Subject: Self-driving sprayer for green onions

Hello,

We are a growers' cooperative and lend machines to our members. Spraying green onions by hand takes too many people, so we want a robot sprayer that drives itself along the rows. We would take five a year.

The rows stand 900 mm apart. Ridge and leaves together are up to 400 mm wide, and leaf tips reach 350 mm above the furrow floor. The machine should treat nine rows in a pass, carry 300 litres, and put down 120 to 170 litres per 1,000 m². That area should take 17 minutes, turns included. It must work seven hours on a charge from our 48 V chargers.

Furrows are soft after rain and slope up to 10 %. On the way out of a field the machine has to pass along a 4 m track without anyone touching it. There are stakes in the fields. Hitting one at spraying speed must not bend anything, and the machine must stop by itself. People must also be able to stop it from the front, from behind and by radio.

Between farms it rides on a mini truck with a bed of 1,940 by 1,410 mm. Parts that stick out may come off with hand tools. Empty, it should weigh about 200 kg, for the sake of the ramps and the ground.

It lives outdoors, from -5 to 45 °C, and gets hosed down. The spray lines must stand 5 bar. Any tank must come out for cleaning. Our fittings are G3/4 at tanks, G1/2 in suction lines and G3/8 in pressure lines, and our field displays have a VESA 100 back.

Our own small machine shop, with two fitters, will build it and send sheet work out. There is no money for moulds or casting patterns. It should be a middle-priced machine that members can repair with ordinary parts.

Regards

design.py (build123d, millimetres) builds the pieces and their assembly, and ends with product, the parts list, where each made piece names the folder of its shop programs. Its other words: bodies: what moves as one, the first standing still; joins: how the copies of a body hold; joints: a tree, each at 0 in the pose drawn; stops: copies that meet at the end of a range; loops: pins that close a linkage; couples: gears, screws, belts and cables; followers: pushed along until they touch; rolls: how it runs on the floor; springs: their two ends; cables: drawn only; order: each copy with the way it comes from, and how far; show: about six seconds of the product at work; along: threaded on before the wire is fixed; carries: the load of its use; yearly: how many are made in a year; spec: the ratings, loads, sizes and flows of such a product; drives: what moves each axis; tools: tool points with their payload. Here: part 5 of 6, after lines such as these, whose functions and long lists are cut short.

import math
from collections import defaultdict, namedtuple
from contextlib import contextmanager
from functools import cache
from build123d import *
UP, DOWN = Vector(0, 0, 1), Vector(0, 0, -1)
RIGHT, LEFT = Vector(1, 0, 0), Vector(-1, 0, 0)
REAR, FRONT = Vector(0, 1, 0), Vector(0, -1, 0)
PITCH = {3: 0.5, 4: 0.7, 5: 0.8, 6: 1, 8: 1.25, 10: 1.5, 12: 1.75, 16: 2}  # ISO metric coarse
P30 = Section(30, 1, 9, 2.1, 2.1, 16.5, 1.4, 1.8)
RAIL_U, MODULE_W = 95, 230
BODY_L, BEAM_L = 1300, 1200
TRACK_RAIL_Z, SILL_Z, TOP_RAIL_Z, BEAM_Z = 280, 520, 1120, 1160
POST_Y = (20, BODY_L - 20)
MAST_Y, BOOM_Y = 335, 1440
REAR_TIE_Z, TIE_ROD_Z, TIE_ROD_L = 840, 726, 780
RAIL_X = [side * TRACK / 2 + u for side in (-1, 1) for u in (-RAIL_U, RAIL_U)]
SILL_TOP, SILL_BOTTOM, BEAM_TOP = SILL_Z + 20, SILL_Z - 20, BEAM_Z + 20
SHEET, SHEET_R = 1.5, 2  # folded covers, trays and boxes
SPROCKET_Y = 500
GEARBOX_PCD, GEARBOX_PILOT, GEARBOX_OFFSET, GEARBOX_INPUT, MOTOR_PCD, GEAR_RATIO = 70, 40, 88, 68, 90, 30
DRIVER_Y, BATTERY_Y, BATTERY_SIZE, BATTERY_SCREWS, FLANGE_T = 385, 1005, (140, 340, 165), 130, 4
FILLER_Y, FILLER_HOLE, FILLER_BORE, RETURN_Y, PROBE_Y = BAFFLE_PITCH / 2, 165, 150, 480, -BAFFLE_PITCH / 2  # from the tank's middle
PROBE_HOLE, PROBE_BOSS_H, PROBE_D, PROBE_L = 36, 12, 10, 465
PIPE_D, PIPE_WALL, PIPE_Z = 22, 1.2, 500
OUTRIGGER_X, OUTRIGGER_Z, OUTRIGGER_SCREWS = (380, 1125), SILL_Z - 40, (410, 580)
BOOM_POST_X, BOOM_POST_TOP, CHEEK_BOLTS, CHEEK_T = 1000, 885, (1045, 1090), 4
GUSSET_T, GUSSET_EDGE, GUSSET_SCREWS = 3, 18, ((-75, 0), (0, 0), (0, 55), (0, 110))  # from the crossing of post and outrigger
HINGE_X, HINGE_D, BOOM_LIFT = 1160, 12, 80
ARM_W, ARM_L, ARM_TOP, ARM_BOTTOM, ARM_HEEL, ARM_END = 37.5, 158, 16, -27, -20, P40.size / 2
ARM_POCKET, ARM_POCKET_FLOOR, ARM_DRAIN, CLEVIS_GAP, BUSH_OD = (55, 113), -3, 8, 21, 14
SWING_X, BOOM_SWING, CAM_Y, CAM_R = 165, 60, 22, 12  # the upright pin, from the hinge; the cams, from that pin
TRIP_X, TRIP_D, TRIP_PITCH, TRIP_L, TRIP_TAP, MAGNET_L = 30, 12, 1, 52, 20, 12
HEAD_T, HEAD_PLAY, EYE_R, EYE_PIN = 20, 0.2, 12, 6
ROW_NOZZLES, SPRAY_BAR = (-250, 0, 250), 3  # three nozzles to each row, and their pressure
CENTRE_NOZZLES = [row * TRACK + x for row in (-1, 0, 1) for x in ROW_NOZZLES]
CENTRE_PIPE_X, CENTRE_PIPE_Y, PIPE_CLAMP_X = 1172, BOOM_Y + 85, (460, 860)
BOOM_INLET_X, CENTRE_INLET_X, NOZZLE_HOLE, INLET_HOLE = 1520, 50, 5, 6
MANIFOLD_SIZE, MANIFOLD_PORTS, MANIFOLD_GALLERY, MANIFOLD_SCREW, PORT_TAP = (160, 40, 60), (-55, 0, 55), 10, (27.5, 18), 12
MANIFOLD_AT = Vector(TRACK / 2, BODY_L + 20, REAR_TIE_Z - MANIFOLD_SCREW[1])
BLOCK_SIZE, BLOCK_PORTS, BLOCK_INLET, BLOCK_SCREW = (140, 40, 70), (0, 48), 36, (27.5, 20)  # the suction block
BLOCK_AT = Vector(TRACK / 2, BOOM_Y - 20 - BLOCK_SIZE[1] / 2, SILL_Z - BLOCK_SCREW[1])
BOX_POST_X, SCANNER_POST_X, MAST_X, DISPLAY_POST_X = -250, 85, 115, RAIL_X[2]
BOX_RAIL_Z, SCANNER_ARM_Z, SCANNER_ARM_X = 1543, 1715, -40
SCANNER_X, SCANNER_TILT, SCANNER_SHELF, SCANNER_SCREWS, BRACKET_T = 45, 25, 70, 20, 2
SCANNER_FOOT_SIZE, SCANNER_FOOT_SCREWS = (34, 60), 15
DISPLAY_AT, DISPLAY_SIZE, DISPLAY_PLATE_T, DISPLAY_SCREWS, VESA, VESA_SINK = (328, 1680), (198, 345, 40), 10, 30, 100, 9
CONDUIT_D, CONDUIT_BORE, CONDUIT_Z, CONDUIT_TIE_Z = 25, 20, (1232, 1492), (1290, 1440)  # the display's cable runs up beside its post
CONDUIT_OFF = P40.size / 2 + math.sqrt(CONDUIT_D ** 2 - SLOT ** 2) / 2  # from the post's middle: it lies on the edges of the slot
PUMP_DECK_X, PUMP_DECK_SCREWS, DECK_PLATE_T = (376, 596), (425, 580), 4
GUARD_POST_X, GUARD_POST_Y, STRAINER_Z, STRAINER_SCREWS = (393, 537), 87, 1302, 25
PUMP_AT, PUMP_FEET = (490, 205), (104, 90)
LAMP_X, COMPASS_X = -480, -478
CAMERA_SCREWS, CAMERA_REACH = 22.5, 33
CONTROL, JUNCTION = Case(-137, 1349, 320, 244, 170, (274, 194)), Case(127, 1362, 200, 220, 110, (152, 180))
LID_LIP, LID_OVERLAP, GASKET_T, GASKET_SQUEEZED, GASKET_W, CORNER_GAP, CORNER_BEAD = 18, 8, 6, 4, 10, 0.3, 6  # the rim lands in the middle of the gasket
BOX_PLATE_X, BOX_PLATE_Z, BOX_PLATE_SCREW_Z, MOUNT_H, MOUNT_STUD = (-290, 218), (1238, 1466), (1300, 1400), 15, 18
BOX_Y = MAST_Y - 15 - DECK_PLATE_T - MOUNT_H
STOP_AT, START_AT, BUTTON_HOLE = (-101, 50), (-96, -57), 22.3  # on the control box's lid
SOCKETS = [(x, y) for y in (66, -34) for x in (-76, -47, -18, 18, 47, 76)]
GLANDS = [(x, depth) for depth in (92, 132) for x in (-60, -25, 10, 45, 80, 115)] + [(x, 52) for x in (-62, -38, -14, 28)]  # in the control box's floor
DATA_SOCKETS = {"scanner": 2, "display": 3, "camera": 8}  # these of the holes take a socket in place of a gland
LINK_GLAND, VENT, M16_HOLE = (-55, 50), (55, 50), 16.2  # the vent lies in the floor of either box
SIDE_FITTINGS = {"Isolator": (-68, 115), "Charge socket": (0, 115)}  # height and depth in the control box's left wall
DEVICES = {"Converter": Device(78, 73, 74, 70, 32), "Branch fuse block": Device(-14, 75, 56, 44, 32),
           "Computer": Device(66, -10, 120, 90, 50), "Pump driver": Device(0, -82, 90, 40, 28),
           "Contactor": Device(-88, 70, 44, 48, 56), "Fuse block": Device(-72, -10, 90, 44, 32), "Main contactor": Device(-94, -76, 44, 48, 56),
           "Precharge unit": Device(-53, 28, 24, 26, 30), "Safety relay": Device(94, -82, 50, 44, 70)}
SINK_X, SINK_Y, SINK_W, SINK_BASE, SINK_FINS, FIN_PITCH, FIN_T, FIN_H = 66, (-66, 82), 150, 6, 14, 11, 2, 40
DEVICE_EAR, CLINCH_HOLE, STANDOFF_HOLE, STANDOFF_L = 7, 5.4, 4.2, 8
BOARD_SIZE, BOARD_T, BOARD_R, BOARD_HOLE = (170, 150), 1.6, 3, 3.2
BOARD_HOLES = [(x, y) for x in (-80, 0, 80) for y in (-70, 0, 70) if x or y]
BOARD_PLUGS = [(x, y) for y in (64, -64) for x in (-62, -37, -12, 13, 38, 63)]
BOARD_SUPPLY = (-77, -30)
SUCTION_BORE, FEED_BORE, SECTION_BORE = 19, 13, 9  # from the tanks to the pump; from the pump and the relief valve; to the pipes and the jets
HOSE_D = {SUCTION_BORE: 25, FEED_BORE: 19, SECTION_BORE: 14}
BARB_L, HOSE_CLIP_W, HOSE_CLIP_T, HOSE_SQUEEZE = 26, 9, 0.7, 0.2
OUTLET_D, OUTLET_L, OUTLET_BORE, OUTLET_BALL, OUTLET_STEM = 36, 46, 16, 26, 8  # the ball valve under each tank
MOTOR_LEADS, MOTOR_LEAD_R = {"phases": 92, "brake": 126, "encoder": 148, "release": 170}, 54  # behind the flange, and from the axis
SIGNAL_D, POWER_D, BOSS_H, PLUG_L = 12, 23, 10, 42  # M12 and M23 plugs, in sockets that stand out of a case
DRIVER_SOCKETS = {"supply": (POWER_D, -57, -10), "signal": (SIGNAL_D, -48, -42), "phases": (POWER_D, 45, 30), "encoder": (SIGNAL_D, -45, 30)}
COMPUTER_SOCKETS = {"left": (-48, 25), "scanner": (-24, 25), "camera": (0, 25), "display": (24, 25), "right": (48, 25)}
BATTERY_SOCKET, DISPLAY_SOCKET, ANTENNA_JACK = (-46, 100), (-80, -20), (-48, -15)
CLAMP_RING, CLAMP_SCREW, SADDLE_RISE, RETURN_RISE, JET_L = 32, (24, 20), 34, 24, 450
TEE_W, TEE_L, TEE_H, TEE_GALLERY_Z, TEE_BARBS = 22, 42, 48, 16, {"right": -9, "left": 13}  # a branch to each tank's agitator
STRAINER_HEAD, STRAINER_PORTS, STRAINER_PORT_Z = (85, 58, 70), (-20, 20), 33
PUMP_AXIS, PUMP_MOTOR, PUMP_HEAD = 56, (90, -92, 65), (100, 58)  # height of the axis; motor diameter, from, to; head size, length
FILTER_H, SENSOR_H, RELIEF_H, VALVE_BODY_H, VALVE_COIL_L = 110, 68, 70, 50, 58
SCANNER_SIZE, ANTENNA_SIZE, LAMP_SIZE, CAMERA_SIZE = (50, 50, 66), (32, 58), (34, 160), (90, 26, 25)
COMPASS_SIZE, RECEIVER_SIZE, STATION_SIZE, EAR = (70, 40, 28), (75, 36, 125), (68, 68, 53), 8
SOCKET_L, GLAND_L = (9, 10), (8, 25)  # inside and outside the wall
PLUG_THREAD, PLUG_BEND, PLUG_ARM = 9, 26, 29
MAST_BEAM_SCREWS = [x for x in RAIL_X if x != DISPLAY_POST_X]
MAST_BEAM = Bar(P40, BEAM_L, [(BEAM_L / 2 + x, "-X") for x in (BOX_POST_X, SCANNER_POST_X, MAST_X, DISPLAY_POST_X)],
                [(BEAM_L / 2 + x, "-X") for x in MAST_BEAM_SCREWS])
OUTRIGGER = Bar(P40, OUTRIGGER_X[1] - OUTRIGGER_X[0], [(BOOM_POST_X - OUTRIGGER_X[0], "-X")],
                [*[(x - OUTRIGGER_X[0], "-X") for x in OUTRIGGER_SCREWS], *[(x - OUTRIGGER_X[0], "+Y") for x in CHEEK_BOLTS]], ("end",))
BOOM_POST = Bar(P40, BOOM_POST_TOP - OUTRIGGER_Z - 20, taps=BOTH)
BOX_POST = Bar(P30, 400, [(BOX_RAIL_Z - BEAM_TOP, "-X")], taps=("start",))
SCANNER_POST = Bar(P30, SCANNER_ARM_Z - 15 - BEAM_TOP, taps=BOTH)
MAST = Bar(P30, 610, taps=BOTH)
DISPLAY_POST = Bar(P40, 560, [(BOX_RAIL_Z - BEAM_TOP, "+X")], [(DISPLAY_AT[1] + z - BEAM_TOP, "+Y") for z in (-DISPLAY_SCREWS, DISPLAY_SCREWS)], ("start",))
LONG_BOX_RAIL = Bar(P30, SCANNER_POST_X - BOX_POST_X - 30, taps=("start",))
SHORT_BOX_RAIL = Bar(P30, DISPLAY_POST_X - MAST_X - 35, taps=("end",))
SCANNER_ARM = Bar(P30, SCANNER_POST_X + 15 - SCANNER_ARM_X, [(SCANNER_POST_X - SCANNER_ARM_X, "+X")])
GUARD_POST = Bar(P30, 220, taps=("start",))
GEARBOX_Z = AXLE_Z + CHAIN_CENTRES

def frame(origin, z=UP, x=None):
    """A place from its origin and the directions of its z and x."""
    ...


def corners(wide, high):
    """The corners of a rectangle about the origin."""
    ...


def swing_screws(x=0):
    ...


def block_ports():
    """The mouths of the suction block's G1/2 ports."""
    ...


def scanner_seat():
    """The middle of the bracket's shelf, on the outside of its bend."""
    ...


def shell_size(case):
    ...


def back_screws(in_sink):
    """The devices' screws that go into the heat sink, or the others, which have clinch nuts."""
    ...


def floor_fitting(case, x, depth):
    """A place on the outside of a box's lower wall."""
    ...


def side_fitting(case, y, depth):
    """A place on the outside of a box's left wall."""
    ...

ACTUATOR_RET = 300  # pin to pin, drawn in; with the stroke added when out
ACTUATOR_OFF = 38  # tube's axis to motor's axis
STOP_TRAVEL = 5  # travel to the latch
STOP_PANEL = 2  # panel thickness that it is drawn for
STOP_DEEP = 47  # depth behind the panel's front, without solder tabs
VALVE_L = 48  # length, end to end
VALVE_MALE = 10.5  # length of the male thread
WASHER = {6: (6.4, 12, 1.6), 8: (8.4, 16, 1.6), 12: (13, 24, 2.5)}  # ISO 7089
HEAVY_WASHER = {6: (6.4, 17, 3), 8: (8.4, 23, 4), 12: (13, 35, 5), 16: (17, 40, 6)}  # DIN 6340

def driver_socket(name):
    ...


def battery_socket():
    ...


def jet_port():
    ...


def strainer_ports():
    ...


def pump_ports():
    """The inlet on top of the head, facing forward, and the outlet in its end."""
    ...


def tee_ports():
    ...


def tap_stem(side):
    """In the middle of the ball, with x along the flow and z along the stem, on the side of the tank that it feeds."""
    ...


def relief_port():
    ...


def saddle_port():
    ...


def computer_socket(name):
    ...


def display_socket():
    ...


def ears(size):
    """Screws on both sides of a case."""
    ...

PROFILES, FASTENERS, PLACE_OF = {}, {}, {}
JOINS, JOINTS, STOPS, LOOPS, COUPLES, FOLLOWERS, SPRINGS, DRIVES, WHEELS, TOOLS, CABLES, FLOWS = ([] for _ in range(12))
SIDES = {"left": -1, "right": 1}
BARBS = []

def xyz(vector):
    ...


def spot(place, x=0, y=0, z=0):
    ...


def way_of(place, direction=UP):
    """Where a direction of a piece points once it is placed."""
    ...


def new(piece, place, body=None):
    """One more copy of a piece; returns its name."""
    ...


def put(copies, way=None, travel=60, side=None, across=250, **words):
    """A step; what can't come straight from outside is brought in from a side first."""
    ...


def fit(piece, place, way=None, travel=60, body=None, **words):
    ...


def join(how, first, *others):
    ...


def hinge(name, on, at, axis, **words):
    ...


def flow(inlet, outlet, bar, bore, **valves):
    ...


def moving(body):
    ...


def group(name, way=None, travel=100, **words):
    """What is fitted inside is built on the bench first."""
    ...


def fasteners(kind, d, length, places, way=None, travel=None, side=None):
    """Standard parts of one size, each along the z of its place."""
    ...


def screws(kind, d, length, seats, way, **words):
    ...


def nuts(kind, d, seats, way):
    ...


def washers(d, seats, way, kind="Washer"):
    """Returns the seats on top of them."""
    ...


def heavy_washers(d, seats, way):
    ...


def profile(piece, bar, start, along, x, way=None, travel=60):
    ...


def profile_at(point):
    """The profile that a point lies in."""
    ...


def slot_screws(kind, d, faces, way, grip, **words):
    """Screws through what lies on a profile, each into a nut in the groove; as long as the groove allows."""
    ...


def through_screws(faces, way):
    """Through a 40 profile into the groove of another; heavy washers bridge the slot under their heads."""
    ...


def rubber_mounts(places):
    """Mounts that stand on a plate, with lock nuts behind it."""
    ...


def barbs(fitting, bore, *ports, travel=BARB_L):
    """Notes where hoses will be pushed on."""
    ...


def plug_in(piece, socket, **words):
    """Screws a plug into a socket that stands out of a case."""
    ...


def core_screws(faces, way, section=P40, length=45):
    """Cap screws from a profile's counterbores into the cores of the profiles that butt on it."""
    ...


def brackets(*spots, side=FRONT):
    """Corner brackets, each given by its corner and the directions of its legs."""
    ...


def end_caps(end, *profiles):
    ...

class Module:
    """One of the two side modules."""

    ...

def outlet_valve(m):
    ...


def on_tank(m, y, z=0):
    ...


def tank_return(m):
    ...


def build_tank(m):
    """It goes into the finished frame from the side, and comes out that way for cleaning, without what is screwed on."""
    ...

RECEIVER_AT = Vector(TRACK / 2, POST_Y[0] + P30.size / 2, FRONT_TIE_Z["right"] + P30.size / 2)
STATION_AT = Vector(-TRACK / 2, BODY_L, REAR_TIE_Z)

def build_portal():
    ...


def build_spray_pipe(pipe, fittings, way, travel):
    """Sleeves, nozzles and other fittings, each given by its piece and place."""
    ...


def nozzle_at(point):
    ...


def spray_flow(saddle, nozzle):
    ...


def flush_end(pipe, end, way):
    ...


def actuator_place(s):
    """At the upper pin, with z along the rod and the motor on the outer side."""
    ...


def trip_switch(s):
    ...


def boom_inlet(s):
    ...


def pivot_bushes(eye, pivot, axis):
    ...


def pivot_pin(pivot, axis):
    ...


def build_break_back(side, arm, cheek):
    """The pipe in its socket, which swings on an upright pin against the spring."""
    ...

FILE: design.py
def build_boom(side):
    """The left boom is the right one, turned about the upright; the nozzles of both are fed from the rear."""
    s = SIDES[side]
    out, back, boom = RIGHT * s, REAR * s, f"{side} boom"

    def at(x, z, y=0):
        return out * x + back * y + Vector(0, BOOM_Y, z)

    with group(f"{side} outrigger", DOWN):
        outrigger = profile("Outrigger", OUTRIGGER, at(OUTRIGGER_X[0], OUTRIGGER_Z), out, UP)
        profile("Boom post", BOOM_POST, at(BOOM_POST_X, OUTRIGGER_Z + 20), UP, out, UP)
        core_screws([at(BOOM_POST_X, OUTRIGGER_Z - 20)], DOWN)
        brackets(*[(at(BOOM_POST_X, OUTRIGGER_Z + 20) + way * 20, way, UP) for way in (out, -out)])
        for y, way in ((-20, -back), (20, back)):
            fit("Post gusset", frame(at(BOOM_POST_X, OUTRIGGER_Z, y + GUSSET_T * (y > 0)), -back, out), way)
            slot_screws("Button", 8, [at(BOOM_POST_X + x, OUTRIGGER_Z + z, y) for x, z in GUSSET_SCREWS], way, GUSSET_T)
        head = frame(at(BOOM_POST_X, BOOM_POST_TOP), UP, out)
        fit("Post head", head, UP)
        screws("Cap", 8, 45, [head.position + UP * HEAD_T], UP)
        buffer = fit("Heel buffer", frame(at(OUTRIGGER_X[1], OUTRIGGER_Z), out), out, 30)
        end_caps("start", outrigger)
        for y in (-20, 20 + CHEEK_T):
            fit("Hinge cheek", frame(at(HINGE_X, PIPE_Z, y), -back, out), back * y)
        screws("Cap", 8, 60, [at(x, OUTRIGGER_Z, 20 + CHEEK_T) for x in CHEEK_BOLTS], back)
        nuts("Lock nut", 8, [at(x, OUTRIGGER_Z, -20 - CHEEK_T) for x in CHEEK_BOLTS], -back)
    through_screws([at(x, SILL_BOTTOM) for x in OUTRIGGER_SCREWS], DOWN)

    pivot = at(HINGE_X, PIPE_Z)
    with group(f"{side} root arm", out), moving(boom):
        arm = fit("Root arm", frame(pivot, UP, out))
        pivot_bushes(arm, pivot, back)
        fit("Trip switch", trip_switch(s), UP, TRIP_L)
        fit("Panel nut M12", trip_switch(s) * Pos(0, 0, ARM_TOP - ARM_BOTTOM), UP, 14)
        for way in (DOWN, UP):
            face = frame(at(HINGE_X + SWING_X, PIPE_Z) + way * ARM_END, way, out)
            cheek = fit("Swing cheek", face, way)
            screws("Button", 8, 20, [spot(face, x, y, CHEEK_T) for x, y in swing_screws()], way)
    pivot_pin(pivot, FRONT)  # both pins draw out forward, away from the centre pipe
    top, eye = actuator_place(s)
    along, stroke = way_of(top), (eye - top.position).length - ACTUATOR_RET
    housing, _, rod = put([new("Actuator housing", top, f"{side} actuator"), new("Actuator motor", top, f"{side} actuator"),
                           new("Actuator rod", top * Pos(0, 0, stroke), f"{side} stroke")], -way_of(top, RIGHT), 80)
    for pin, body in ((top.position, "frame"), (eye, boom)):
        fit("Eye screw with thread lock", frame(pin - back * CLEVIS_GAP / 2, back), back, 50, body)

    lifted = pivot + (eye - pivot).rotate(Axis((0, 0, 0), -back), BOOM_LIFT)
    hinge(boom, "frame", pivot, -back, range=[0, BOOM_LIFT])
    hinge(f"{side} actuator", "frame", top.position, -back)
    JOINTS.append({"name": f"{side} stroke", "type": "slide", "on": f"{side} actuator", "moves": f"{side} stroke", "at": xyz(top.position + along * ACTUATOR_RET / 2),
                   "axis": xyz(-along), "range": [0, round((eye - top.position).length - (lifted - top.position).length, 1)]})
    LOOPS.append({"between": [f"{side} stroke", boom], "at": xyz(eye), "axis": xyz(back)})
    STOPS.extend([{"joint": boom, "at": 0, "between": [arm, buffer]}, {"joint": boom, "at": BOOM_LIFT, "between": [rod, housing]}])
    # 1,500 N on a lever of 79 mm when level, where the load is greatest; the lever is 33 mm at the top
    DRIVES.append({"joint": boom, "by": [housing, rod], "rated": 118, "peak": 118, "speed": 4, "brake": True})
    build_break_back(side, arm, cheek)


def manifold_port(k, way):
    """The mouth of a port above or below; x of what is screwed in below points rearward."""
    return frame(MANIFOLD_AT + RIGHT * MANIFOLD_PORTS[k] + way * MANIFOLD_SIZE[2] / 2, way, RIGHT if way == UP else REAR)


def block_port(name):
    return Pos(BLOCK_AT) * block_ports()[name]


CENTRE_INLET = frame((CENTRE_INLET_X, CENTRE_PIPE_Y, PIPE_Z), REAR, LEFT)
RELIEF_AT = frame(MANIFOLD_AT + RIGHT * MANIFOLD_SIZE[0] / 2, RIGHT, FRONT)
TAIL_BARB = Pos(0, 0, 7)


def build_suction_block():
    """The tank valve drains both tanks into a bucket behind the right crawler."""
    valve = frame(spot(block_port("drain"), z=VALVE_L / 2 - VALVE_MALE), RIGHT, DOWN)
    spout = frame(spot(valve, VALVE_L / 2), DOWN)
    with group("suction block", DOWN, 180):
        fit("Suction block", Pos(BLOCK_AT))
        for name, piece, bore in (*[(name, "Suction tail", SUCTION_BORE) for name in ("left", "right", "pump")], ("relief", "Hose tail", FEED_BORE)):
            barbs(fit(piece, block_port(name), way_of(block_port(name)), 16), bore, TAIL_BARB)
        body, handle = put([new("Tank valve body", valve), new("Tank valve handle", valve * Rot(0, 0, 90), "tank valve")], DOWN, 20)
        fit("Hose tail", spout, DOWN, 16)
    faces = [BLOCK_AT + Vector(x, BLOCK_SIZE[1] / 2, BLOCK_SCREW[1]) for x in (-BLOCK_SCREW[0], BLOCK_SCREW[0])]
    heavy_washers(6, [face + FRONT * BLOCK_SIZE[1] for face in faces], FRONT)
    slot_screws("Cap", 6, faces, FRONT, BLOCK_SIZE[1] + HEAVY_WASHER[6][2])
    hinge("tank valve", "frame", valve.position, LEFT, range=[0, 90], holds_by=[body, handle])
    flow(spot(block_port("left") * TAIL_BARB, z=BARB_L - 2), spot(spout * TAIL_BARB, z=BARB_L - 2), 0.05, 9, open={"tank valve": 90}, shut={"tank valve": 0})


def build_agitator_tee():
    """Each tank's branch has a tap, whose lever is reached from behind."""
    place = manifold_port(0, UP)
    names = {side: f"{side} agitator tap" for side in TEE_BARBS}
    tee, *taps = put([new("Agitator tee", place), *[new("Agitator tap", place * tap_stem(side), name) for side, name in names.items()]], UP, 16)
    barbs(tee, SECTION_BORE, *tee_ports())
    for name, tap, port in zip(names.values(), taps, tee_ports()):
        hinge(name, "frame", PLACE_OF[tap].position, LEFT, range=[0, 90], holds_by=[tee, tap])
        flow(place.position, spot(place * port, z=BARB_L - 2), SPRAY_BAR, 4, open={name: 0}, shut={name: 90})


def build_rear_fittings():
    middle = Vector(0, CENTRE_PIPE_Y, PIPE_Z)
    clamps = [frame(middle + way * x, UP if x < BEAM_L / 2 else DOWN, RIGHT if x < BEAM_L / 2 else LEFT) for way in (LEFT, RIGHT) for x in PIPE_CLAMP_X]
    with group("centre pipe", REAR):
        pipe = fit("Centre pipe", frame(middle + LEFT * CENTRE_PIPE_X, RIGHT, REAR))
        for way in (LEFT, RIGHT):
            flush_end(pipe, middle + way * CENTRE_PIPE_X, way)
        fittings = [("Inlet saddle", CENTRE_INLET), *[("Pipe clamp", clamp) for clamp in clamps], *[nozzle_at(middle + RIGHT * x) for x in CENTRE_NOZZLES]]
        build_spray_pipe(pipe, fittings, RIGHT, 2 * CENTRE_PIPE_X + 30)
    slot_screws("Button", 6, [(clamp * Pos(CLAMP_SCREW[0], BOOM_Y + 20 - CENTRE_PIPE_Y, CLAMP_SCREW[1])).position for clamp in clamps], REAR, FLANGE_T)
    spray_flow(CENTRE_INLET, middle + RIGHT * CENTRE_NOZZLES[0])
    build_suction_block()
    with group("manifold", REAR):
        fit("Manifold", Pos(MANIFOLD_AT))
        barbs(fit("Relief valve", RELIEF_AT, RIGHT, 16), FEED_BORE, relief_port())
        build_agitator_tee()
        fit("Pressure sensor", manifold_port(1, UP), UP, 16)
        barbs(fit("Pressure filter", manifold_port(2, UP), UP, 16), FEED_BORE, Pos(0, 0, FILTER_H))
        for k in range(len(MANIFOLD_PORTS)):
            barbs(fit("Section valve", manifold_port(k, DOWN), DOWN, 16), SECTION_BORE, Pos(0, 0, VALVE_BODY_H))
    faces = [MANIFOLD_AT + Vector(x, -MANIFOLD_SIZE[1] / 2, MANIFOLD_SCREW[1]) for x in (-MANIFOLD_SCREW[0], MANIFOLD_SCREW[0])]
    heavy_washers(6, [face + REAR * MANIFOLD_SIZE[1] for face in faces], REAR)
    slot_screws("Cap", 6, faces, REAR, MANIFOLD_SIZE[1] + HEAVY_WASHER[6][2])
    station = frame(STATION_AT, REAR, RIGHT)
    push_button("rear stop", *put([new("Stop station", station), new("Stop station head", station * Pos(0, 0, STATION_SIZE[2]), "rear stop")], REAR))
    slot_screws("Button", 6, [STATION_AT + RIGHT * x for x, _ in ears(STATION_SIZE)], REAR, FLANGE_T)


def push_button(name, body, head):
    place = PLACE_OF[head]
    JOINTS.append({"name": name, "type": "slide", "on": "frame", "moves": name, "at": xyz(place.position), "axis": xyz(-way_of(place)),
                   "range": [0, STOP_TRAVEL], "holds_by": [body, head]})


SCANNER_FOOT = frame((SCANNER_X, MAST_Y, SCANNER_ARM_Z + 15), UP, REAR)
SCANNER_AT = SCANNER_FOOT * scanner_seat() * Pos(0, 0, BRACKET_T)
DISPLAY_BACK = frame((DISPLAY_AT[0], MAST_Y - 20 - DISPLAY_PLATE_T, DISPLAY_AT[1]), FRONT, RIGHT)
ANTENNA_AT = Vector(MAST_X, MAST_Y, BEAM_TOP + MAST.length)
LAMP_AT, COMPASS_AT = Vector(LAMP_X, MAST_Y, BEAM_TOP), Vector(COMPASS_X, POST_Y[0], BEAM_TOP)
CAMERA_AT = Vector(0, POST_Y[0] - CAMERA_REACH, BEAM_TOP)


def build_mast():
    def upright(piece, bar, x):
        name = profile(piece, bar, (x, MAST_Y, BEAM_TOP), UP, RIGHT, UP)
        core_screws([Vector(x, MAST_Y, BEAM_Z - 20)], DOWN)
        return name

    def level(x, z=BOX_RAIL_Z):
        return Vector(x, MAST_Y, z)

    with group("mast", UP):
        beam = profile("Mast beam", MAST_BEAM, level(-BEAM_L / 2, BEAM_Z), RIGHT, UP)
        box_post = upright("Box post", BOX_POST, BOX_POST_X)
        upright("Scanner post", SCANNER_POST, SCANNER_POST_X)
        upright("Mast", MAST, MAST_X)
        display_post = upright("Display post", DISPLAY_POST, DISPLAY_POST_X)
        profile("Long box rail", LONG_BOX_RAIL, level(BOX_POST_X + 15), RIGHT, UP, FRONT)
        core_screws([level(BOX_POST_X - 15)], LEFT, P30)
        profile("Short box rail", SHORT_BOX_RAIL, level(MAST_X + 15), RIGHT, UP, FRONT)
        core_screws([level(DISPLAY_POST_X + 20)], RIGHT)
        brackets((level(SCANNER_POST_X - 15, BOX_RAIL_Z - 15), LEFT, DOWN), (level(MAST_X + 15, BOX_RAIL_Z - 15), RIGHT, DOWN))
        arm = profile("Scanner arm", SCANNER_ARM, level(SCANNER_ARM_X, SCANNER_ARM_Z), RIGHT, UP, UP)
        core_screws([level(SCANNER_POST_X, SCANNER_ARM_Z + 15)], UP, P30)
        end_caps("start", beam, arm)
        end_caps("end", beam, box_post, display_post)
    through_screws([level(x, BEAM_Z - 20) for x in MAST_BEAM_SCREWS], UP)

    fit("Scanner bracket", SCANNER_FOOT, UP)
    slot_screws("Button", 6, [SCANNER_FOOT.position + way * SCANNER_FOOT_SCREWS for way in (LEFT, RIGHT)], UP, BRACKET_T)
    put([new("Scanner base", SCANNER_AT), new("Scanner window", SCANNER_AT)], way_of(SCANNER_AT))
    screws("Button", 4, 8, [(SCANNER_AT * Pos(0, y, -BRACKET_T)).position for y in (-SCANNER_SCREWS, SCANNER_SCREWS)], -way_of(SCANNER_AT))
    fit("Antenna", Pos(ANTENNA_AT), UP, 24)
    with group("display", FRONT):
        put([new("Display case", DISPLAY_BACK), new("Display screen", DISPLAY_BACK)])
        # The plate is turned over, so that its countersinks face the post
        fit("Display plate", DISPLAY_BACK * Rot(180, 0, 0), REAR)
        screws("Countersunk", 4, 16, [(DISPLAY_BACK * Pos(x, y, -DISPLAY_PLATE_T)).position for x, y in corners(VESA, VESA)], REAR)
    seats = [Vector(DISPLAY_POST_X, MAST_Y + 20, DISPLAY_AT[1] + z) for z in (-DISPLAY_SCREWS, DISPLAY_SCREWS)]
    screws("Button", 8, 50, washers(8, seats, REAR), REAR)
    plug_in("Data plug", DISPLAY_BACK * display_socket())
    for piece, at, size in (("Lamp", LAMP_AT, LAMP_SIZE), ("Compass", COMPASS_AT, COMPASS_SIZE)):
        fit(piece, Pos(at), UP)
        slot_screws("Button", 6, [at + RIGHT * x for x, _ in ears(size)], UP, FLANGE_T)
    roof = Vector(0, POST_Y[0], BEAM_TOP)
    fit("Camera roof", Pos(roof), UP)
    slot_screws("Button", 6, [roof + way * 30 for way in (LEFT, RIGHT)], UP, BRACKET_T)
    fit("Camera", Pos(CAMERA_AT), DOWN)
    screws("Button", 4, 8, [CAMERA_AT + way * CAMERA_SCREWS + UP * BRACKET_T for way in (LEFT, RIGHT)], UP)


DECK_TOP = BEAM_TOP + DECK_PLATE_T
PUMP_BASE = Pos(*PUMP_AT, DECK_TOP + MOUNT_H)
STRAINER_AT = Pos(sum(GUARD_POST_X) / 2, GUARD_POST_Y + 15, STRAINER_Z)


def build_pump_deck():
    feet = [PUMP_BASE.position + Vector(x, y) for x, y in corners(*PUMP_FEET)]
    with group("pump deck", UP):
        fit("Pump deck", Pos(0, 0, BEAM_TOP))
        rubber_mounts([Pos(foot + DOWN * MOUNT_H) for foot in feet])
        posts = [profile("Guard post", GUARD_POST, (x, GUARD_POST_Y, DECK_TOP), UP, RIGHT, UP) for x in GUARD_POST_X]
        screws("Button", 8, 25, [Vector(x, GUARD_POST_Y, BEAM_TOP) for x in GUARD_POST_X], DOWN)
        end_caps("end", *posts)
        with group("strainer", REAR):
            barbs(fit("Strainer head", STRAINER_AT), SUCTION_BORE, *strainer_ports())
            fit("Strainer bowl", STRAINER_AT * Pos(0, -STRAINER_HEAD[1] / 2, -12), DOWN, 20)
            fit("Strainer strap", frame(STRAINER_AT.position, REAR, RIGHT), REAR)
            screws("Button", 6, 12, [STRAINER_AT.position + way * STRAINER_SCREWS + REAR * DECK_PLATE_T for way in (LEFT, RIGHT)], REAR)
        slot_screws("Button", 6, [Vector(x, GUARD_POST_Y + 15, STRAINER_Z) for x in GUARD_POST_X], REAR, DECK_PLATE_T)
    slot_screws("Button", 6, [Vector(x, y, BEAM_TOP) for x in PUMP_DECK_SCREWS for y in (POST_Y[0], MAST_Y)], UP, DECK_PLATE_T)
    _, head = put([new("Pump motor", PUMP_BASE), new("Pump head", PUMP_BASE)], UP, MOUNT_STUD + 2, side=REAR)
    for bore, port in zip((SUCTION_BORE, FEED_BORE), pump_ports()):
        barbs(head, bore, port)
    fasteners("Lock nut", 6, None, [Pos(foot + UP * FLANGE_T) for foot in feet], travel=MOUNT_STUD + 6)


def box_back(case):
    return frame((case.x, BOX_Y, case.z), FRONT, RIGHT)


def lid_face(case, x=0, y=0):
    """A place on the outside of a lid."""
    return box_back(case) * Pos(x, y, case.depth + GASKET_SQUEEZED + SHEET)


def through_wall(piece, nut, places):
    """Fittings that come from outside, with their nuts inside."""
    way = way_of(places[0])
    put([new(piece, place) for place in places], way, 45)
    put([new(nut, place * frame((0, 0, -SHEET), DOWN)) for place in places], -way, 40 if nut.endswith("22") else 12)


def data_plug_place(name):
    """Under the control box; the camera's cable leaves forward, the others rearward."""
    wall = box_back(CONTROL) * floor_fitting(CONTROL, *GLANDS[DATA_SOCKETS[name]])
    return wall * Pos(0, 0, 1 - SHEET) * Rot(0, 0, 90 if name == "camera" else -90)


def equip_control_box(box):
    back = box_back(CONTROL)
    join("press", box, *put([new("Clinch nut", back * frame((*screw, 0), DOWN)) for screw in back_screws(False)], REAR, 6))
    holes = [back * floor_fitting(CONTROL, *gland) for gland in GLANDS]
    through_wall("Cable gland", "Panel nut M16", [hole for k, hole in enumerate(holes) if k not in DATA_SOCKETS.values()])
    put([new("Data socket", holes[k] * Pos(0, 0, -SHEET)) for k in DATA_SOCKETS.values()], UP, 24, side=FRONT, across=CONTROL.depth)
    put([new("Panel nut M16", holes[k]) for k in DATA_SOCKETS.values()], DOWN, 14)
    put([new(piece, back * Pos(spec.x, spec.y, SHEET)) for piece, spec in DEVICES.items()], FRONT, 30)
    screws("Button", 4, 6, [spot(back, *screw, SHEET + 2) for screw in back_screws(False)], FRONT)
    fit("Heat sink", Pos(spot(back, SINK_X, SINK_Y[0])), REAR)
    screws("Button", 4, 10, [spot(back, *screw, SHEET + 2) for screw in back_screws(True)], FRONT)
    for name in COMPUTER_SOCKETS:
        plug_in("Signal plug", back * Pos(DEVICES["Computer"].x, DEVICES["Computer"].y, SHEET) * computer_socket(name))
    through_wall("Charge socket", "Panel nut M22", [back * side_fitting(CONTROL, *SIDE_FITTINGS["Charge socket"])])
    wall = back * side_fitting(CONTROL, *SIDE_FITTINGS["Isolator"]) * Pos(0, 0, -SHEET)
    switch, spindle = put([new("Isolator", wall), new("Isolator spindle", wall, "isolator")], RIGHT, 30)
    fit("Panel nut M22", wall * Pos(0, 0, SHEET), LEFT, 24)
    join("press", spindle, fit("Isolator knob", wall, LEFT, 24, "isolator"))
    hinge("isolator", "frame", wall.position, LEFT, range=[0, 90], holds_by=[switch, spindle])


def equip_control_lid():
    stop = lid_face(CONTROL, *STOP_AT)
    push_button("front stop", *put([new("Stop button body", stop), new("Stop button head", stop, "front stop")], FRONT, 20))
    fit("Stop button nut", stop * Pos(0, 0, STOP_PANEL - SHEET), REAR, 20)
    fit("Stop button contacts", stop, REAR, 10)
    through_wall("Start button", "Panel nut M22", [lid_face(CONTROL, *START_AT)])


def equip_junction_box(box):
    back = box_back(JUNCTION)
    join("press", box, *put([new("Standoff", back * Pos(*hole)) for hole in BOARD_HOLES], REAR, 12))
    through_wall("Cable gland", "Panel nut M16", [back * floor_fitting(JUNCTION, *LINK_GLAND)])
    fit("Spray board", back * Pos(0, 0, STANDOFF_L), FRONT, 20)
    screws("Button", 3, 6, [(back * Pos(*hole, STANDOFF_L + BOARD_T)).position for hole in BOARD_HOLES], FRONT)


def equip_junction_lid():
    put([new("Socket", lid_face(JUNCTION, *spot) * Pos(0, 0, -SHEET)) for spot in SOCKETS], REAR, 16)
    put([new("Panel nut M16", lid_face(JUNCTION, *spot)) for spot in SOCKETS], FRONT, 14)


def plug_place(k):
    """Screwed into its socket, with the cable pointing down."""
    return lid_face(JUNCTION, *SOCKETS[k]) * Pos(0, 0, 1 - SHEET) * Rot(0, 0, -90)


def build_boxes():
    with group("box plate", FRONT):
        fit("Box plate", frame((0, MAST_Y - 15, 0), FRONT, RIGHT))
        rubber_mounts([box_back(case) * Pos(*spot, -MOUNT_H) for case in (CONTROL, JUNCTION) for spot in corners(*case.pillars)])
    slot_screws("Button", 6, [Vector(x, MAST_Y - 15, z) for x in (BOX_POST_X, MAST_X) for z in BOX_PLATE_SCREW_Z], FRONT, DECK_PLATE_T)
    for name, case, equip_box, equip_lid in (("Control", CONTROL, equip_control_box, equip_control_lid), ("Junction", JUNCTION, equip_junction_box, equip_junction_lid)):
        back, spots = box_back(case), corners(*case.pillars)
        with group(f"{name.lower()} box", FRONT, SINK_BASE + FIN_H + 10):
            box = fit(f"{name} box", back)
            seams = zip(corners(*[size - 2 * SHEET for size in shell_size(case)]), (180, 90, 270, 0))
            join("glue", box, *put([new(f"{name} sealant", back * Location(corner, turn)) for corner, turn in seams], in_place="poured"))
            through_wall("Box vent", "Panel nut M16", [back * floor_fitting(case, *VENT)])
            equip_box(box)
        fasteners("Nylon washer", 6, None, [back * Pos(*spot, SHEET) for spot in spots], travel=MOUNT_STUD + 6)
        put([new(f"{name} pillar", back * Pos(*spot, SHEET + WASHER[6][2])) for spot in spots], FRONT, MOUNT_STUD + 6)
        with group(f"{name.lower()} lid", FRONT):
            place = lid_face(case) * Rot(0, 180, 0)
            join("glue", fit(f"{name} lid", place), fit(f"{name} gasket", place * Pos(0, 0, SHEET), REAR, 30))
            equip_lid()
        screws("Button", 6, 12, washers(6, [lid_face(case, *spot).position for spot in spots], FRONT, "Nylon washer"), FRONT)
    put([new("Angled plug", plug_place(k)) for k in range(len(SOCKETS))], FRONT, 16)
    put([new("Data plug", data_plug_place(name)) for name in DATA_SOCKETS], DOWN, 16)


POST_TIES = [(RAIL_X[0], 945), (RAIL_X[0], 640), (RAIL_X[2], 815)]  # x of the post, height
RAIL_TIE_Y, HOSE_TIE_Y, REAR_POST_TIE_Z, BOOM_POST_TIE_Z, BAR_TIE_X, OUTRIGGER_TIE_X = (500, 1080), (850, 960), (640, 1000), 760, (-170, 130), 770


def build_hose_ends():
    for fitting, bore, port, travel, body in BARBS:
        hose = fit(f"Hose end {bore}", port, way_of(port), travel, body)
        join("press", fitting, hose)
        join("clamp", hose, fit(f"Hose clip {bore}", port, way_of(port), travel, body))


def build_ties():
    ties = [("Post tie", Pos(x, POST_Y[0], z)) for x, z in POST_TIES]
    ties += [("Hose tie", frame((RAIL_X[3], y, TOP_RAIL_Z), FRONT, RIGHT)) for y in HOSE_TIE_Y]
    ties += [("Beam tie", frame((x, BOOM_Y, SILL_Z), RIGHT, FRONT)) for x in BAR_TIE_X]
    for s in SIDES.values():
        ties += [("Rail tie", frame((s * RAIL_X[2], y, TOP_RAIL_Z), REAR, LEFT * s)) for y in RAIL_TIE_Y]
        ties += [("Rail tie", frame((s * RAIL_X[2], POST_Y[1], z), UP, REAR)) for z in REAR_POST_TIE_Z]
        ties += [("Rail tie", frame((s * BOOM_POST_X, BOOM_Y, BOOM_POST_TIE_Z), UP, LEFT * s)),
                 ("Boom tie", frame((s * OUTRIGGER_TIE_X, BOOM_Y, OUTRIGGER_Z), RIGHT, REAR))]
    for piece, place in ties:
        join("tie", profile_at(place.position), fit(piece, place, in_place="tied"))
    conduit = fit("Conduit", Pos(DISPLAY_POST_X - CONDUIT_OFF, MAST_Y), LEFT, 30)
    for z in CONDUIT_TIE_Z:
        place = frame((DISPLAY_POST_X, MAST_Y, z), UP, LEFT)
        join("tie", fit("Conduit tie", place, in_place="tied"), profile_at(place.position), conduit)


build_portal()
for boom_side in SIDES:
    build_boom(boom_side)
build_rear_fittings()
build_mast()
build_pump_deck()
build_boxes()
for tank_side in SIDES:
    build_tank(Module(tank_side))
build_hose_ends()
build_ties()


# ======== Cables and hoses ========

def cable(d, *points, finish="black rubber", last=("frame", 0), onward=()):
    """Straight runs joined by bends of four diameters' radius; the last points may ride on another body, and a slack loop may lead onward."""
    points = [Vector(point) for point in points]
    bodies = ["frame"] * (len(points) - last[1]) + [last[0]] * last[1]
    ways = [(b - a).normalized() for a, b in zip(points, points[1:])]
    reach = [0, *[4 * d * math.tan(math.radians(a.get_angle(b)) / 2) for a, b in zip(ways, ways[1:])], 0]
    through = []
    for k, way in enumerate(ways):
        spare = (points[k + 1] - points[k]).length - reach[k] - reach[k + 1]
        share = 0 if k == 0 else 1 if k == len(ways) - 1 else 0.5
        through.append([bodies[k], xyz(points[k] + way * (reach[k] + min(spare, 0) * share)), xyz(way)])
        if spare > 1:
            through.append([bodies[k + 1], xyz(points[k + 1] - way * reach[k + 1]), xyz(way)])
    CABLES.append({"d": d, "finish": finish, "through": through + [[body, xyz(at), xyz(way)] for body, at, way in onward]})


def terminal(device, x, y, z=0):
    """On top of a device, in the control box's own coordinates."""
    return Vector(DEVICES[device].x + x, DEVICES[device].y + y, SHEET + DEVICES[device].high + z)


def computer_plug(name):
    return terminal("Computer", *COMPUTER_SOCKETS[name], PLUG_TOP)


def from_control(gland, start, level, rise=40):
    """From a terminal in the control box, out through a gland and down to the level at which it runs."""
    back, (across, depth) = box_back(CONTROL), GLANDS[gland]
    below = spot(back, across, -72, depth)
    return [spot(back, *start), spot(back, *(start + UP * rise)), below, Vector(below.X, below.Y, level)]

def from_data_socket(name):
    """Lays the lead inside the box, and returns the end of the plug outside."""
    plug = data_plug_place(name)
    cable(5, *from_control(DATA_SOCKETS[name], computer_plug(name), spot(plug, z=-1 - SOCKET_L[0]).Z, 50 if name == "camera" else 30))
    return [spot(plug, PLUG_ARM, 0, PLUG_BEND)]


def from_safety_relay(gland, level):
    """From the relay's side, over the pump driver and out through a gland of its own."""
    back, relay, (across, depth) = box_back(CONTROL), DEVICES["Safety relay"], GLANDS[gland]
    y = relay.y + 20 - 8 * (gland - 12)
    below = spot(back, across, y, depth)
    return [spot(back, relay.x - relay.w / 2, y, depth), below, Vector(below.X, below.Y, level)]


def from_junction(socket, level):
    """From a plug down to the level at which it runs; the upper row steps out over the lower."""
    start = spot(plug_place(socket), PLUG_ARM, 0, PLUG_BEND)
    step = FRONT * (21 + 7 * socket)
    bends = [start + DOWN * 14, start + step + DOWN * 54] if socket < len(SOCKETS) / 2 else []
    return [start, *bends, Vector(start.X, (bends or [start])[-1].Y, level)]


def steps_from(start, *moves):
    """Square runs: each move sets x, y or z anew."""
    points = list(start)
    for move in moves:
        points.append(Vector(*[move.get(name, value) for name, value in zip("xyz", points[-1])]))
    return points


def tip(port, beyond=0):
    return spot(port, z=BARB_L + beyond)


DROP_Y, UNDER_TANK = POST_Y[0] + 30, SILL_Z - 2  # behind the front posts, and between the sills
LANES = {"battery": -68, "supply": -57, "signal": -48, "brake": -41, "release": -34}  # from a module's middle
PLUG_TOP = BOSS_H - PLUG_THREAD + PLUG_L
RAIL_LEVELS = [TOP_RAIL_Z + 5.4 * (k - 2.5) for k in range(6)]  # of the cables on the side of a top rail
BESIDE = 22.6  # from a profile's middle to a thin cable that lies on it
RAIL_LANE = RAIL_X[2] - BESIDE
GREY, HOSE = "#9aa0a6 rubber", "#30363d rubber"


def wire_module(side, glands, levels, socket):
    m = Module(side)
    middle = m.at(0, 0, 0).X
    battery, supply, signal, release = glands
    lanes = LANES if side == "left" else {**LANES, "brake": LANES["release"], "release": LANES["brake"]}
    motor_x, motor_top = m.at(MODULE_W / 2 - GEARBOX_OFFSET, 0, 0).X, GEARBOX_Z + MOTOR_LEAD_R
    plugs = {name: spot(m.on_deck(DRIVER_Y) * driver_socket(name), z=PLUG_TOP) for name in DRIVER_SOCKETS}
    pack = spot(m.on_deck(BATTERY_Y) * battery_socket(), PLUG_ARM, 0, BOSS_H - PLUG_THREAD + PLUG_BEND)

    def down(start, lane, *moves):
        return steps_from(start, dict(x=middle + lanes[lane]), dict(y=DROP_Y), dict(z=UNDER_TANK), *moves)

    def lead(name):
        return SPROCKET_Y + GEARBOX_INPUT + MOTOR_LEADS[name]

    def under_valve(name, d, u, y):
        """Down before the sump, along the motor's inner side and over to its gland."""
        return dict(x=m.at(u, 0, 0).X, y=y), dict(y=y + 60, z=motor_top + 4 * d), dict(y=lead(name)), dict(x=motor_x), dict(z=motor_top)

    cable(9, *down(from_control(battery, terminal("Fuse block", 20 + 12 * SIDES[side], 5), levels[0]), "battery", dict(y=pack.Y - 90), dict(x=pack.X, y=pack.Y)), pack)
    cable(9, *down(from_control(supply, terminal("Contactor", 12, 8 * SIDES[side]), levels[1], 34), "supply", dict(y=plugs["supply"].Y)), plugs["supply"])
    cable(6, *down(from_control(signal, computer_plug(side), levels[2], 38 - 4 * SIDES[side]), "signal", dict(y=plugs["signal"].Y)), plugs["signal"])
    cable(5, *down(from_junction(socket, levels[3]), "brake", dict(y=470), *under_valve("brake", 5, -14, 540)), finish=GREY)
    cable(5, *down(from_safety_relay(release, levels[4]), "release", dict(y=450), *under_valve("release", 5, -32, 520)))
    cable(9, *steps_from([plugs["phases"]], dict(z=478), dict(x=motor_x, y=lead("phases")), dict(z=motor_top)))
    cable(6, *steps_from([plugs["encoder"]], dict(z=492), *under_valve("encoder", 6, -23, 520)))


def along_rail(socket, s, level, y):
    """Rearward along the side of an inner top rail."""
    return steps_from(from_junction(socket, level), dict(x=s * RAIL_LANE), dict(y=y))


def wire_actuator(side, socket, level):
    s = SIDES[side]
    top, _ = actuator_place(s)
    gland = [spot(top, -0.9 * ACTUATOR_OFF, 0, z) for z in (-68, 3)]
    run = steps_from(along_rail(socket, s, level, BODY_L + 30), dict(z=TOP_RAIL_Z - 50), dict(x=s * RAIL_X[2], y=POST_Y[1] + BESIDE, z=TOP_RAIL_Z - 100),
                     dict(z=SILL_Z + BESIDE), dict(y=BOOM_Y - 17), dict(x=s * 630), dict(x=s * 700, z=OUTRIGGER_Z + BESIDE), dict(x=s * 840),
                     dict(x=s * 890, y=BOOM_Y - 10), dict(x=s * 930), dict(x=s * (BOOM_POST_X - BESIDE), z=550), dict(z=gland[0].Z))
    cable(5, *run, *gland, finish=GREY, last=(f"{side} actuator", 2))


def wire_trip_switch(side):
    """From the rear stop, on top of the actuator's cable, round the boom post and in a loop over the hinge."""
    s, lane = SIDES[side], 2 * BESIDE - 17
    start = STATION_AT + Vector(s * 15, 20, -STATION_SIZE[1] / 2)
    across = [dict(x=-320), dict(x=-280, z=SILL_Z + BESIDE), dict(x=280), dict(x=320, z=SILL_Z + lane)] if side == "right" else []
    run = steps_from([start], dict(z=SILL_Z + lane), dict(y=BOOM_Y - 17), *across, dict(x=s * 633), dict(x=s * 703, z=OUTRIGGER_Z + lane), dict(x=s * 840),
                     dict(x=s * 890, y=BOOM_Y - 31), dict(x=s * (BOOM_POST_X + 35)), dict(x=s * (BOOM_POST_X + 65), y=BOOM_Y - 8), dict(x=s * (BOOM_POST_X + 75)))
    cable(5, *run, onward=[("frame", Vector(s * (HINGE_X - 62), BOOM_Y - 6, PIPE_Z + 24), (RIGHT * s + UP * 1.5).normalized()), (f"{side} boom", spot(trip_switch(s), z=TRIP_L), DOWN)])


def wire_sensors():
    over_beam = BEAM_TOP + 4
    jack = terminal("Computer", *ANTENNA_JACK, BOSS_H)
    cable(5, *steps_from(from_control(1, jack, over_beam, 30), dict(y=MAST_Y + 40), dict(x=MAST_X), dict(z=ANTENNA_AT.Z + 10), dict(y=MAST_Y + ANTENNA_SIZE[0] / 2)))
    behind = [spot(SCANNER_AT, SCANNER_SIZE[0] / 2 + x, 0, 13) for x in (45, 0)]
    cable(5, *steps_from(from_data_socket("scanner"), dict(y=MAST_Y + 32), dict(x=SCANNER_X), dict(z=1620), dict(y=behind[0].Y, z=1700)), *behind)
    plug = spot(DISPLAY_BACK * display_socket(), PLUG_ARM, 0, BOSS_H - PLUG_THREAD + PLUG_BEND)
    conduit = dict(x=230), dict(x=280, y=MAST_Y), dict(x=DISPLAY_POST_X - CONDUIT_OFF), dict(z=CONDUIT_Z[1]), dict(x=300, y=MAST_Y + 24, z=CONDUIT_Z[1] + 36)
    cable(5, *steps_from(from_data_socket("display"), dict(y=MAST_Y + 24), *conduit, dict(x=plug.X, z=plug.Z - 60), dict(y=plug.Y, z=plug.Z - 15)), plug)
    side = CAMERA_AT + Vector(-CAMERA_SIZE[0] / 2, 0, -CAMERA_SIZE[2] / 2)
    cable(5, *steps_from(from_data_socket("camera"), dict(y=110), dict(y=55, z=over_beam), dict(y=side.Y - 12)), side + LEFT * 25, side)
    cable(5, *steps_from(from_junction(0, BEAM_TOP + 11), dict(x=LAMP_X), dict(y=MAST_Y - LAMP_SIZE[0] / 2 - 1)), finish=GREY)
    cable(5, *steps_from(from_junction(1, BEAM_TOP + 17), dict(x=COMPASS_X), dict(y=POST_Y[0] + COMPASS_SIZE[1] / 2)), finish=GREY)
    receiver = dict(y=DROP_Y + 10), dict(z=RECEIVER_AT.Z + 125), dict(y=RECEIVER_AT.Y + FLANGE_T)
    cable(5, *steps_from(from_junction(4, BEAM_Z + 8), dict(x=RECEIVER_AT.X - 20), *receiver), finish=GREY)
    cable(5, *steps_from(from_safety_relay(15, BEAM_Z), dict(x=RECEIVER_AT.X - 10), *receiver))
    cable(5, *steps_from(from_safety_relay(13, RAIL_LEVELS[4]), dict(x=-RAIL_LANE), dict(y=BODY_L + 20), dict(x=STATION_AT.X + 22), dict(z=REAR_TIE_Z + STATION_SIZE[1] / 2)))
    probe = spot(on_tank(Module("right"), PROBE_Y, PROBE_BOSS_H), -11, 0, 35)
    cable(5, *steps_from(along_rail(7, 1, RAIL_LEVELS[0], probe.Y), dict(z=probe.Z)), probe, finish=GREY)
    ends = [spot(manifold_port(1, UP), z=SENSOR_H), *[spot(manifold_port(k, DOWN), VALVE_COIL_L - 12, 0, 13) for k in range(len(MANIFOLD_PORTS))]]
    for socket, (level, end) in enumerate(zip(RAIL_LEVELS[2:], ends), 8):
        cable(5, *steps_from(along_rail(socket, 1, level, end.Y), dict(x=end.X)), end, finish=GREY)
    pump = spot(PUMP_BASE, -PUMP_MOTOR[0] / 2, BOX_Y - GLANDS[11][1] - PUMP_AT[1], PUMP_AXIS)
    cable(8, *steps_from(from_control(11, terminal("Pump driver", 30, 0), BEAM_Z + 12, 80), dict(x=300), dict(z=pump.Z)), pump)


def wire_boxes():
    control, junction = box_back(CONTROL), box_back(JUNCTION)
    board, (x, depth) = STANDOFF_L + BOARD_T, LINK_GLAND
    inside = [spot(junction, x + 2, -62, depth), spot(junction, *BOARD_SUPPLY, depth), spot(junction, *BOARD_SUPPLY, board)]
    link = from_control(5, terminal("Branch fuse block", -14, -2), BEAM_Z + 16, 84)
    link[2:2] = [spot(control, 136, 73, 118), spot(control, 136, -10, 112)]
    cable(8, *steps_from(link, dict(x=spot(junction, x).X, y=inside[0].Y), dict(z=spot(junction, y=-86).Z)), *inside)
    behind = JUNCTION.depth + GASKET_SQUEEZED - SOCKET_L[0]
    for socket, plug in zip(SOCKETS, BOARD_PLUGS):  # each lead is folded, so that the lid can be lifted off to unplug it
        fold = (socket[0], math.copysign(4, plug[1]))
        stations = ((socket, behind), (socket, behind - 18), (fold, behind - 18), (fold, behind - 45), (plug, behind - 45), (plug, board))
        cable(3, *[spot(junction, *at, z) for at, z in stations], finish=GREY)
    fuses, contactor, branches, pump, precharge, relay = (SHEET + DEVICES[name].high for name in
                                                          ("Fuse block", "Contactor", "Branch fuse block", "Pump driver", "Precharge unit", "Safety relay"))
    wall, floor = (SHEET - size / 2 for size in shell_size(CONTROL))
    (scanner, depth), (display, _) = GLANDS[DATA_SOCKETS["scanner"]], GLANDS[DATA_SOCKETS["display"]]
    stop, start = (CONTROL.depth + GASKET_SQUEEZED + SHEET - deep for deep in (STOP_DEEP, 36))
    isolator, socket = SIDE_FITTINGS["Isolator"], SIDE_FITTINGS["Charge socket"]
    for d, finish, points in (
            (6, "red", [(wall + 36, isolator[0], 105), (-92, isolator[0], 105), (-92, -24, 70), (-92, -24, fuses)]),  # both packs to the isolator
            (6, "red", [(wall + 36, isolator[0] + 12, 105), (-82, isolator[0] + 12, 105), (-82, -16, 70), (-82, -16, fuses)]),  # and back to the fuses
            (4, "black", [(wall + 26 - SHEET, *socket), (-108, *socket), (-108, socket[0], fuses)]),  # charge socket
            *[(6, "red", [(x, -32, 20), (x, -52, 20)]) for x in (-104, -84)],  # through the main contactor to the drives' fuses
            *[(4, "red", [(x, 12, 20), (x, 46, 20)]) for x in (-100, -88, -76)],  # three fuses to the contactor's poles
            (4, "red", [(-70, 50, contactor), (-70, 50, 76), (-30, -90, 76), (-30, -90, pump)]),  # its third pole to the pump driver
            (3, "red", [(-52, 6, fuses), (-52, 6, 48), (-52, 34, 48), (-52, 34, precharge)]),  # the precharge unit, across the main contactor
            (3, "blue", [(-60, 20, precharge), (-60, 20, 50), (-74, 0, 50), (-78, -60, 76), (-78, -60, contactor)]),  # and on to its coil and mirror contact
            (3, "black", [(20, -55, 15), (20, -62, 15)]),  # computer to pump driver
            (5, "black", [(-31, 12, 22), (-31, 44, 22), (41, 44, 22)]),  # fuses to converter
            (5, "red", [(41, 88, 20), (14, 88, 20)]),  # converter to the branch fuses
            (4, "black", [(10, 53, 10), (10, 35, 10)]),  # from these, each by its own fuse: to the computer,
            (3, "red", [(-2, 60, branches), (-2, 60, depth - 14), (-2, -50, depth - 14), (scanner - 5, -76, depth), (scanner - 5, floor + SOCKET_L[0], depth)]),  # to the scanner's socket,
            (3, "red", [(8, 60, branches), (8, 60, depth), (30, 34, depth), (30, -20, depth), (display - 5, -70, depth), (display - 5, floor + SOCKET_L[0], depth)]),  # to the display's,
            (3, "blue", [(8, 72, branches), (8, 72, 82), (102, 50, 82), (102, -70, 86), (102, -70, relay)]),  # and to the safety relay, with its enable back to the link cable
            (4, "blue", [(93, -94, relay), (93, -94, 158), (-40, 64, 158), (-70, 64, 110), (-96, 64, 110), (-96, 64, stop)]),  # both channels to the stop button
            (3, "blue", [(101, -100, relay), (101, -100, 165), (-50, -57, 165), (-70, -57, 120), (*START_AT, 120), (*START_AT, start)]),  # the start button
            (3, "blue", [(84, -66, relay), (84, -66, 88), (84, -40, 84), (84, -10, 66), (-10, -10, 66), (-46, 36, 66), (-46, 36, precharge)]),  # one output to the precharge unit
            (3, "blue", [(110, -66, relay), (110, -66, 84), (130, -20, 76), (130, 88, 76), (-84, 88, 76), (-84, 88, contactor)])):  # the other to the contactor's coil, with its mirror contact
        cable(d, *[spot(control, *point) for point in points], finish=f"{finish} rubber")


def lay_hoses():
    suction, feed, section = (HOSE_D[bore] for bore in (SUCTION_BORE, FEED_BORE, SECTION_BORE))
    rail_top = TOP_RAIL_Z + 20.1

    def hose(d, *points, **words):
        cable(d, *points, finish=HOSE, **words)

    from_left, from_right, outlet, bypass = (block_port(name) * TAIL_BARB for name in ("left", "right", "pump", "relief"))
    # Each tank's hose passes the leg braces in their forks, and lies on the battery between them
    outlets = {side: outlet_valve(Module(side)) * Pos(0, 0, OUTLET_L) for side in SIDES}
    hose(suction, *steps_from([tip(outlets["right"])], dict(y=tip(from_right, 160).Y)), tip(from_right, 40), tip(from_right))
    under_beam = dict(x=-320), dict(x=-220, y=BOOM_Y - 20 + suction / 2), dict(x=180), dict(x=280, y=BLOCK_AT.Y)
    hose(suction, *steps_from([tip(outlets["left"])], dict(y=BLOCK_AT.Y), *under_beam), tip(from_left))
    relief = RELIEF_AT * relief_port()
    hose(feed, tip(relief), tip(relief, 50), tip(bypass, 50), tip(bypass))
    strainer_in, strainer_out = (STRAINER_AT * port for port in strainer_ports())
    pump_in, pump_out = (PUMP_BASE * port for port in pump_ports())
    # Both of the pump's hoses lie on the outer top rail, clear of the filler
    run = steps_from([tip(outlet)], dict(z=700), dict(x=RAIL_X[3] + 11, z=1050), dict(z=BEAM_TOP + 35), dict(y=1250), dict(y=1080, z=rail_top + suction / 2), dict(y=670))
    hose(suction, *run, tip(strainer_in, 270), tip(strainer_in))
    hose(suction, tip(strainer_out), tip(strainer_out, 30), tip(pump_in, 30), tip(pump_in))
    filter_top = tip(manifold_port(2, UP) * Pos(0, 0, FILTER_H))
    hose(feed, *steps_from([tip(pump_out), tip(pump_out, 50)], dict(x=RAIL_X[3] - 11, y=560, z=rail_top + feed / 2), dict(y=990), dict(x=filter_top.X, y=1090),
                           dict(y=1200, z=TOP_RAIL_Z - 5), dict(y=filter_top.Y)), filter_top)

    jets = {side: tip(tank_return(Module(side)) * jet_port()) for side in SIDES}
    near, far = (tip(manifold_port(0, UP) * port) for port in tee_ports())
    hose(section, *steps_from([near], dict(z=jets["right"].Z)), jets["right"] + REAR * 45, jets["right"])
    hose(section, *steps_from([far], dict(z=BEAM_Z), dict(x=jets["left"].X), dict(z=jets["left"].Z)), jets["left"])

    valves = [tip(manifold_port(k, DOWN) * Pos(0, 0, VALVE_BODY_H)) for k in range(len(MANIFOLD_PORTS))]
    on_bar, on_outrigger = (dict(y=BOOM_Y + 10, z=level + 20.1 + section / 2) for level in (SILL_Z, OUTRIGGER_Z))
    for side, valve, across in (("left", valves[0], [dict(x=200, **on_bar), dict(x=-640)]), ("right", valves[2], [])):
        s = SIDES[side]
        saddle = tip(boom_inlet(s) * saddle_port())
        run = steps_from([valve], dict(z=600), *across, dict(x=s * 745, **on_outrigger), dict(x=s * 795), dict(x=s * 885, y=BOOM_Y + 38, z=PIPE_Z + SADDLE_RISE),
                         dict(x=s * (HINGE_X - 130)), dict(x=s * (HINGE_X + 70)), dict(x=s * (HINGE_X + 90), z=PIPE_Z + SADDLE_RISE + 35))
        # An arch over the upright pin gives the boom its swing
        landing = Vector(s * (HINGE_X + SWING_X + 70), saddle.Y, PIPE_Z + 55)
        hose(section, *run, last=(f"{side} boom", 2), onward=[(f"{side} swing", landing, (RIGHT * s).rotate(Axis.Y, s * 60)), (f"{side} swing", saddle, RIGHT * s)])
    saddle = CENTRE_INLET * saddle_port()
    hose(section, *steps_from([valves[1]], dict(z=660), dict(x=330, y=BLOCK_AT.Y, z=620), dict(x=220, y=saddle.position.Y, z=560)), tip(saddle, 46), tip(saddle))


wire_module("left", (6, 7, 0, 12), (1169, 1158, 1148, 1150, 1176), 2)
wire_module("right", (9, 10, 4, 14), (1149, 1160, 1160, 1174, 1151), 3)
wire_actuator("left", 6, RAIL_LEVELS[0])
wire_actuator("right", 5, RAIL_LEVELS[1])
for boom_side in SIDES:
    wire_trip_switch(boom_side)
wire_sensors()
wire_boxes()
lay_hoses()


def made(name, material, finish):
    return {"folder": name.lower().replace(" ", "_"), "material": material, "finish": finish, **({"threads": PLANNED[name]} if name in PLANNED else {})}


def thread(male, d, start, end, pitch=None):
    return {"male": male, "d": d, "pitch": pitch or PITCH[d], "from": xyz(start), "to": xyz(end)}


def pipe_thread(size, length):
    """A male pipe thread below z = 0."""
    return thread(True, size.d, (0, 0, 0), (0, 0, -length), size.pitch)


def tapped(d, depth, places):
    """Tapped holes that run from the given places along their -z."""
    return [thread(False, d, place.position, (place * Pos(0, 0, -depth)).position) for place in places]


def plug_threads(d, *sockets):
    return [thread(False, d, spot(socket, z=BOSS_H), spot(socket, z=BOSS_H - PLUG_THREAD), 1) for socket in sockets]


def plug_thread(d):
    return thread(True, d, (0, 0, 0), (0, 0, PLUG_THREAD), 1)


def bought(name, material, finish, grams, *threads, **words):
    return {"bought": name, "material": material, "finish": finish, "grams": grams, **({"threads": list(threads)} if threads else {}), **words}


PROFILE, PLATE, SHEET_ALLOY, STEEL, STAINLESS = "aluminium 6063-T6", "aluminium 6061-T6", "aluminium 5052-H32", "mild steel S235", "stainless steel 304"
SILVER, WHITE, YELLOW, TANK_COLOUR = "aluminium", "#e9edf3 paint", "#d9b520 paint", "#2b1f27 plastic"
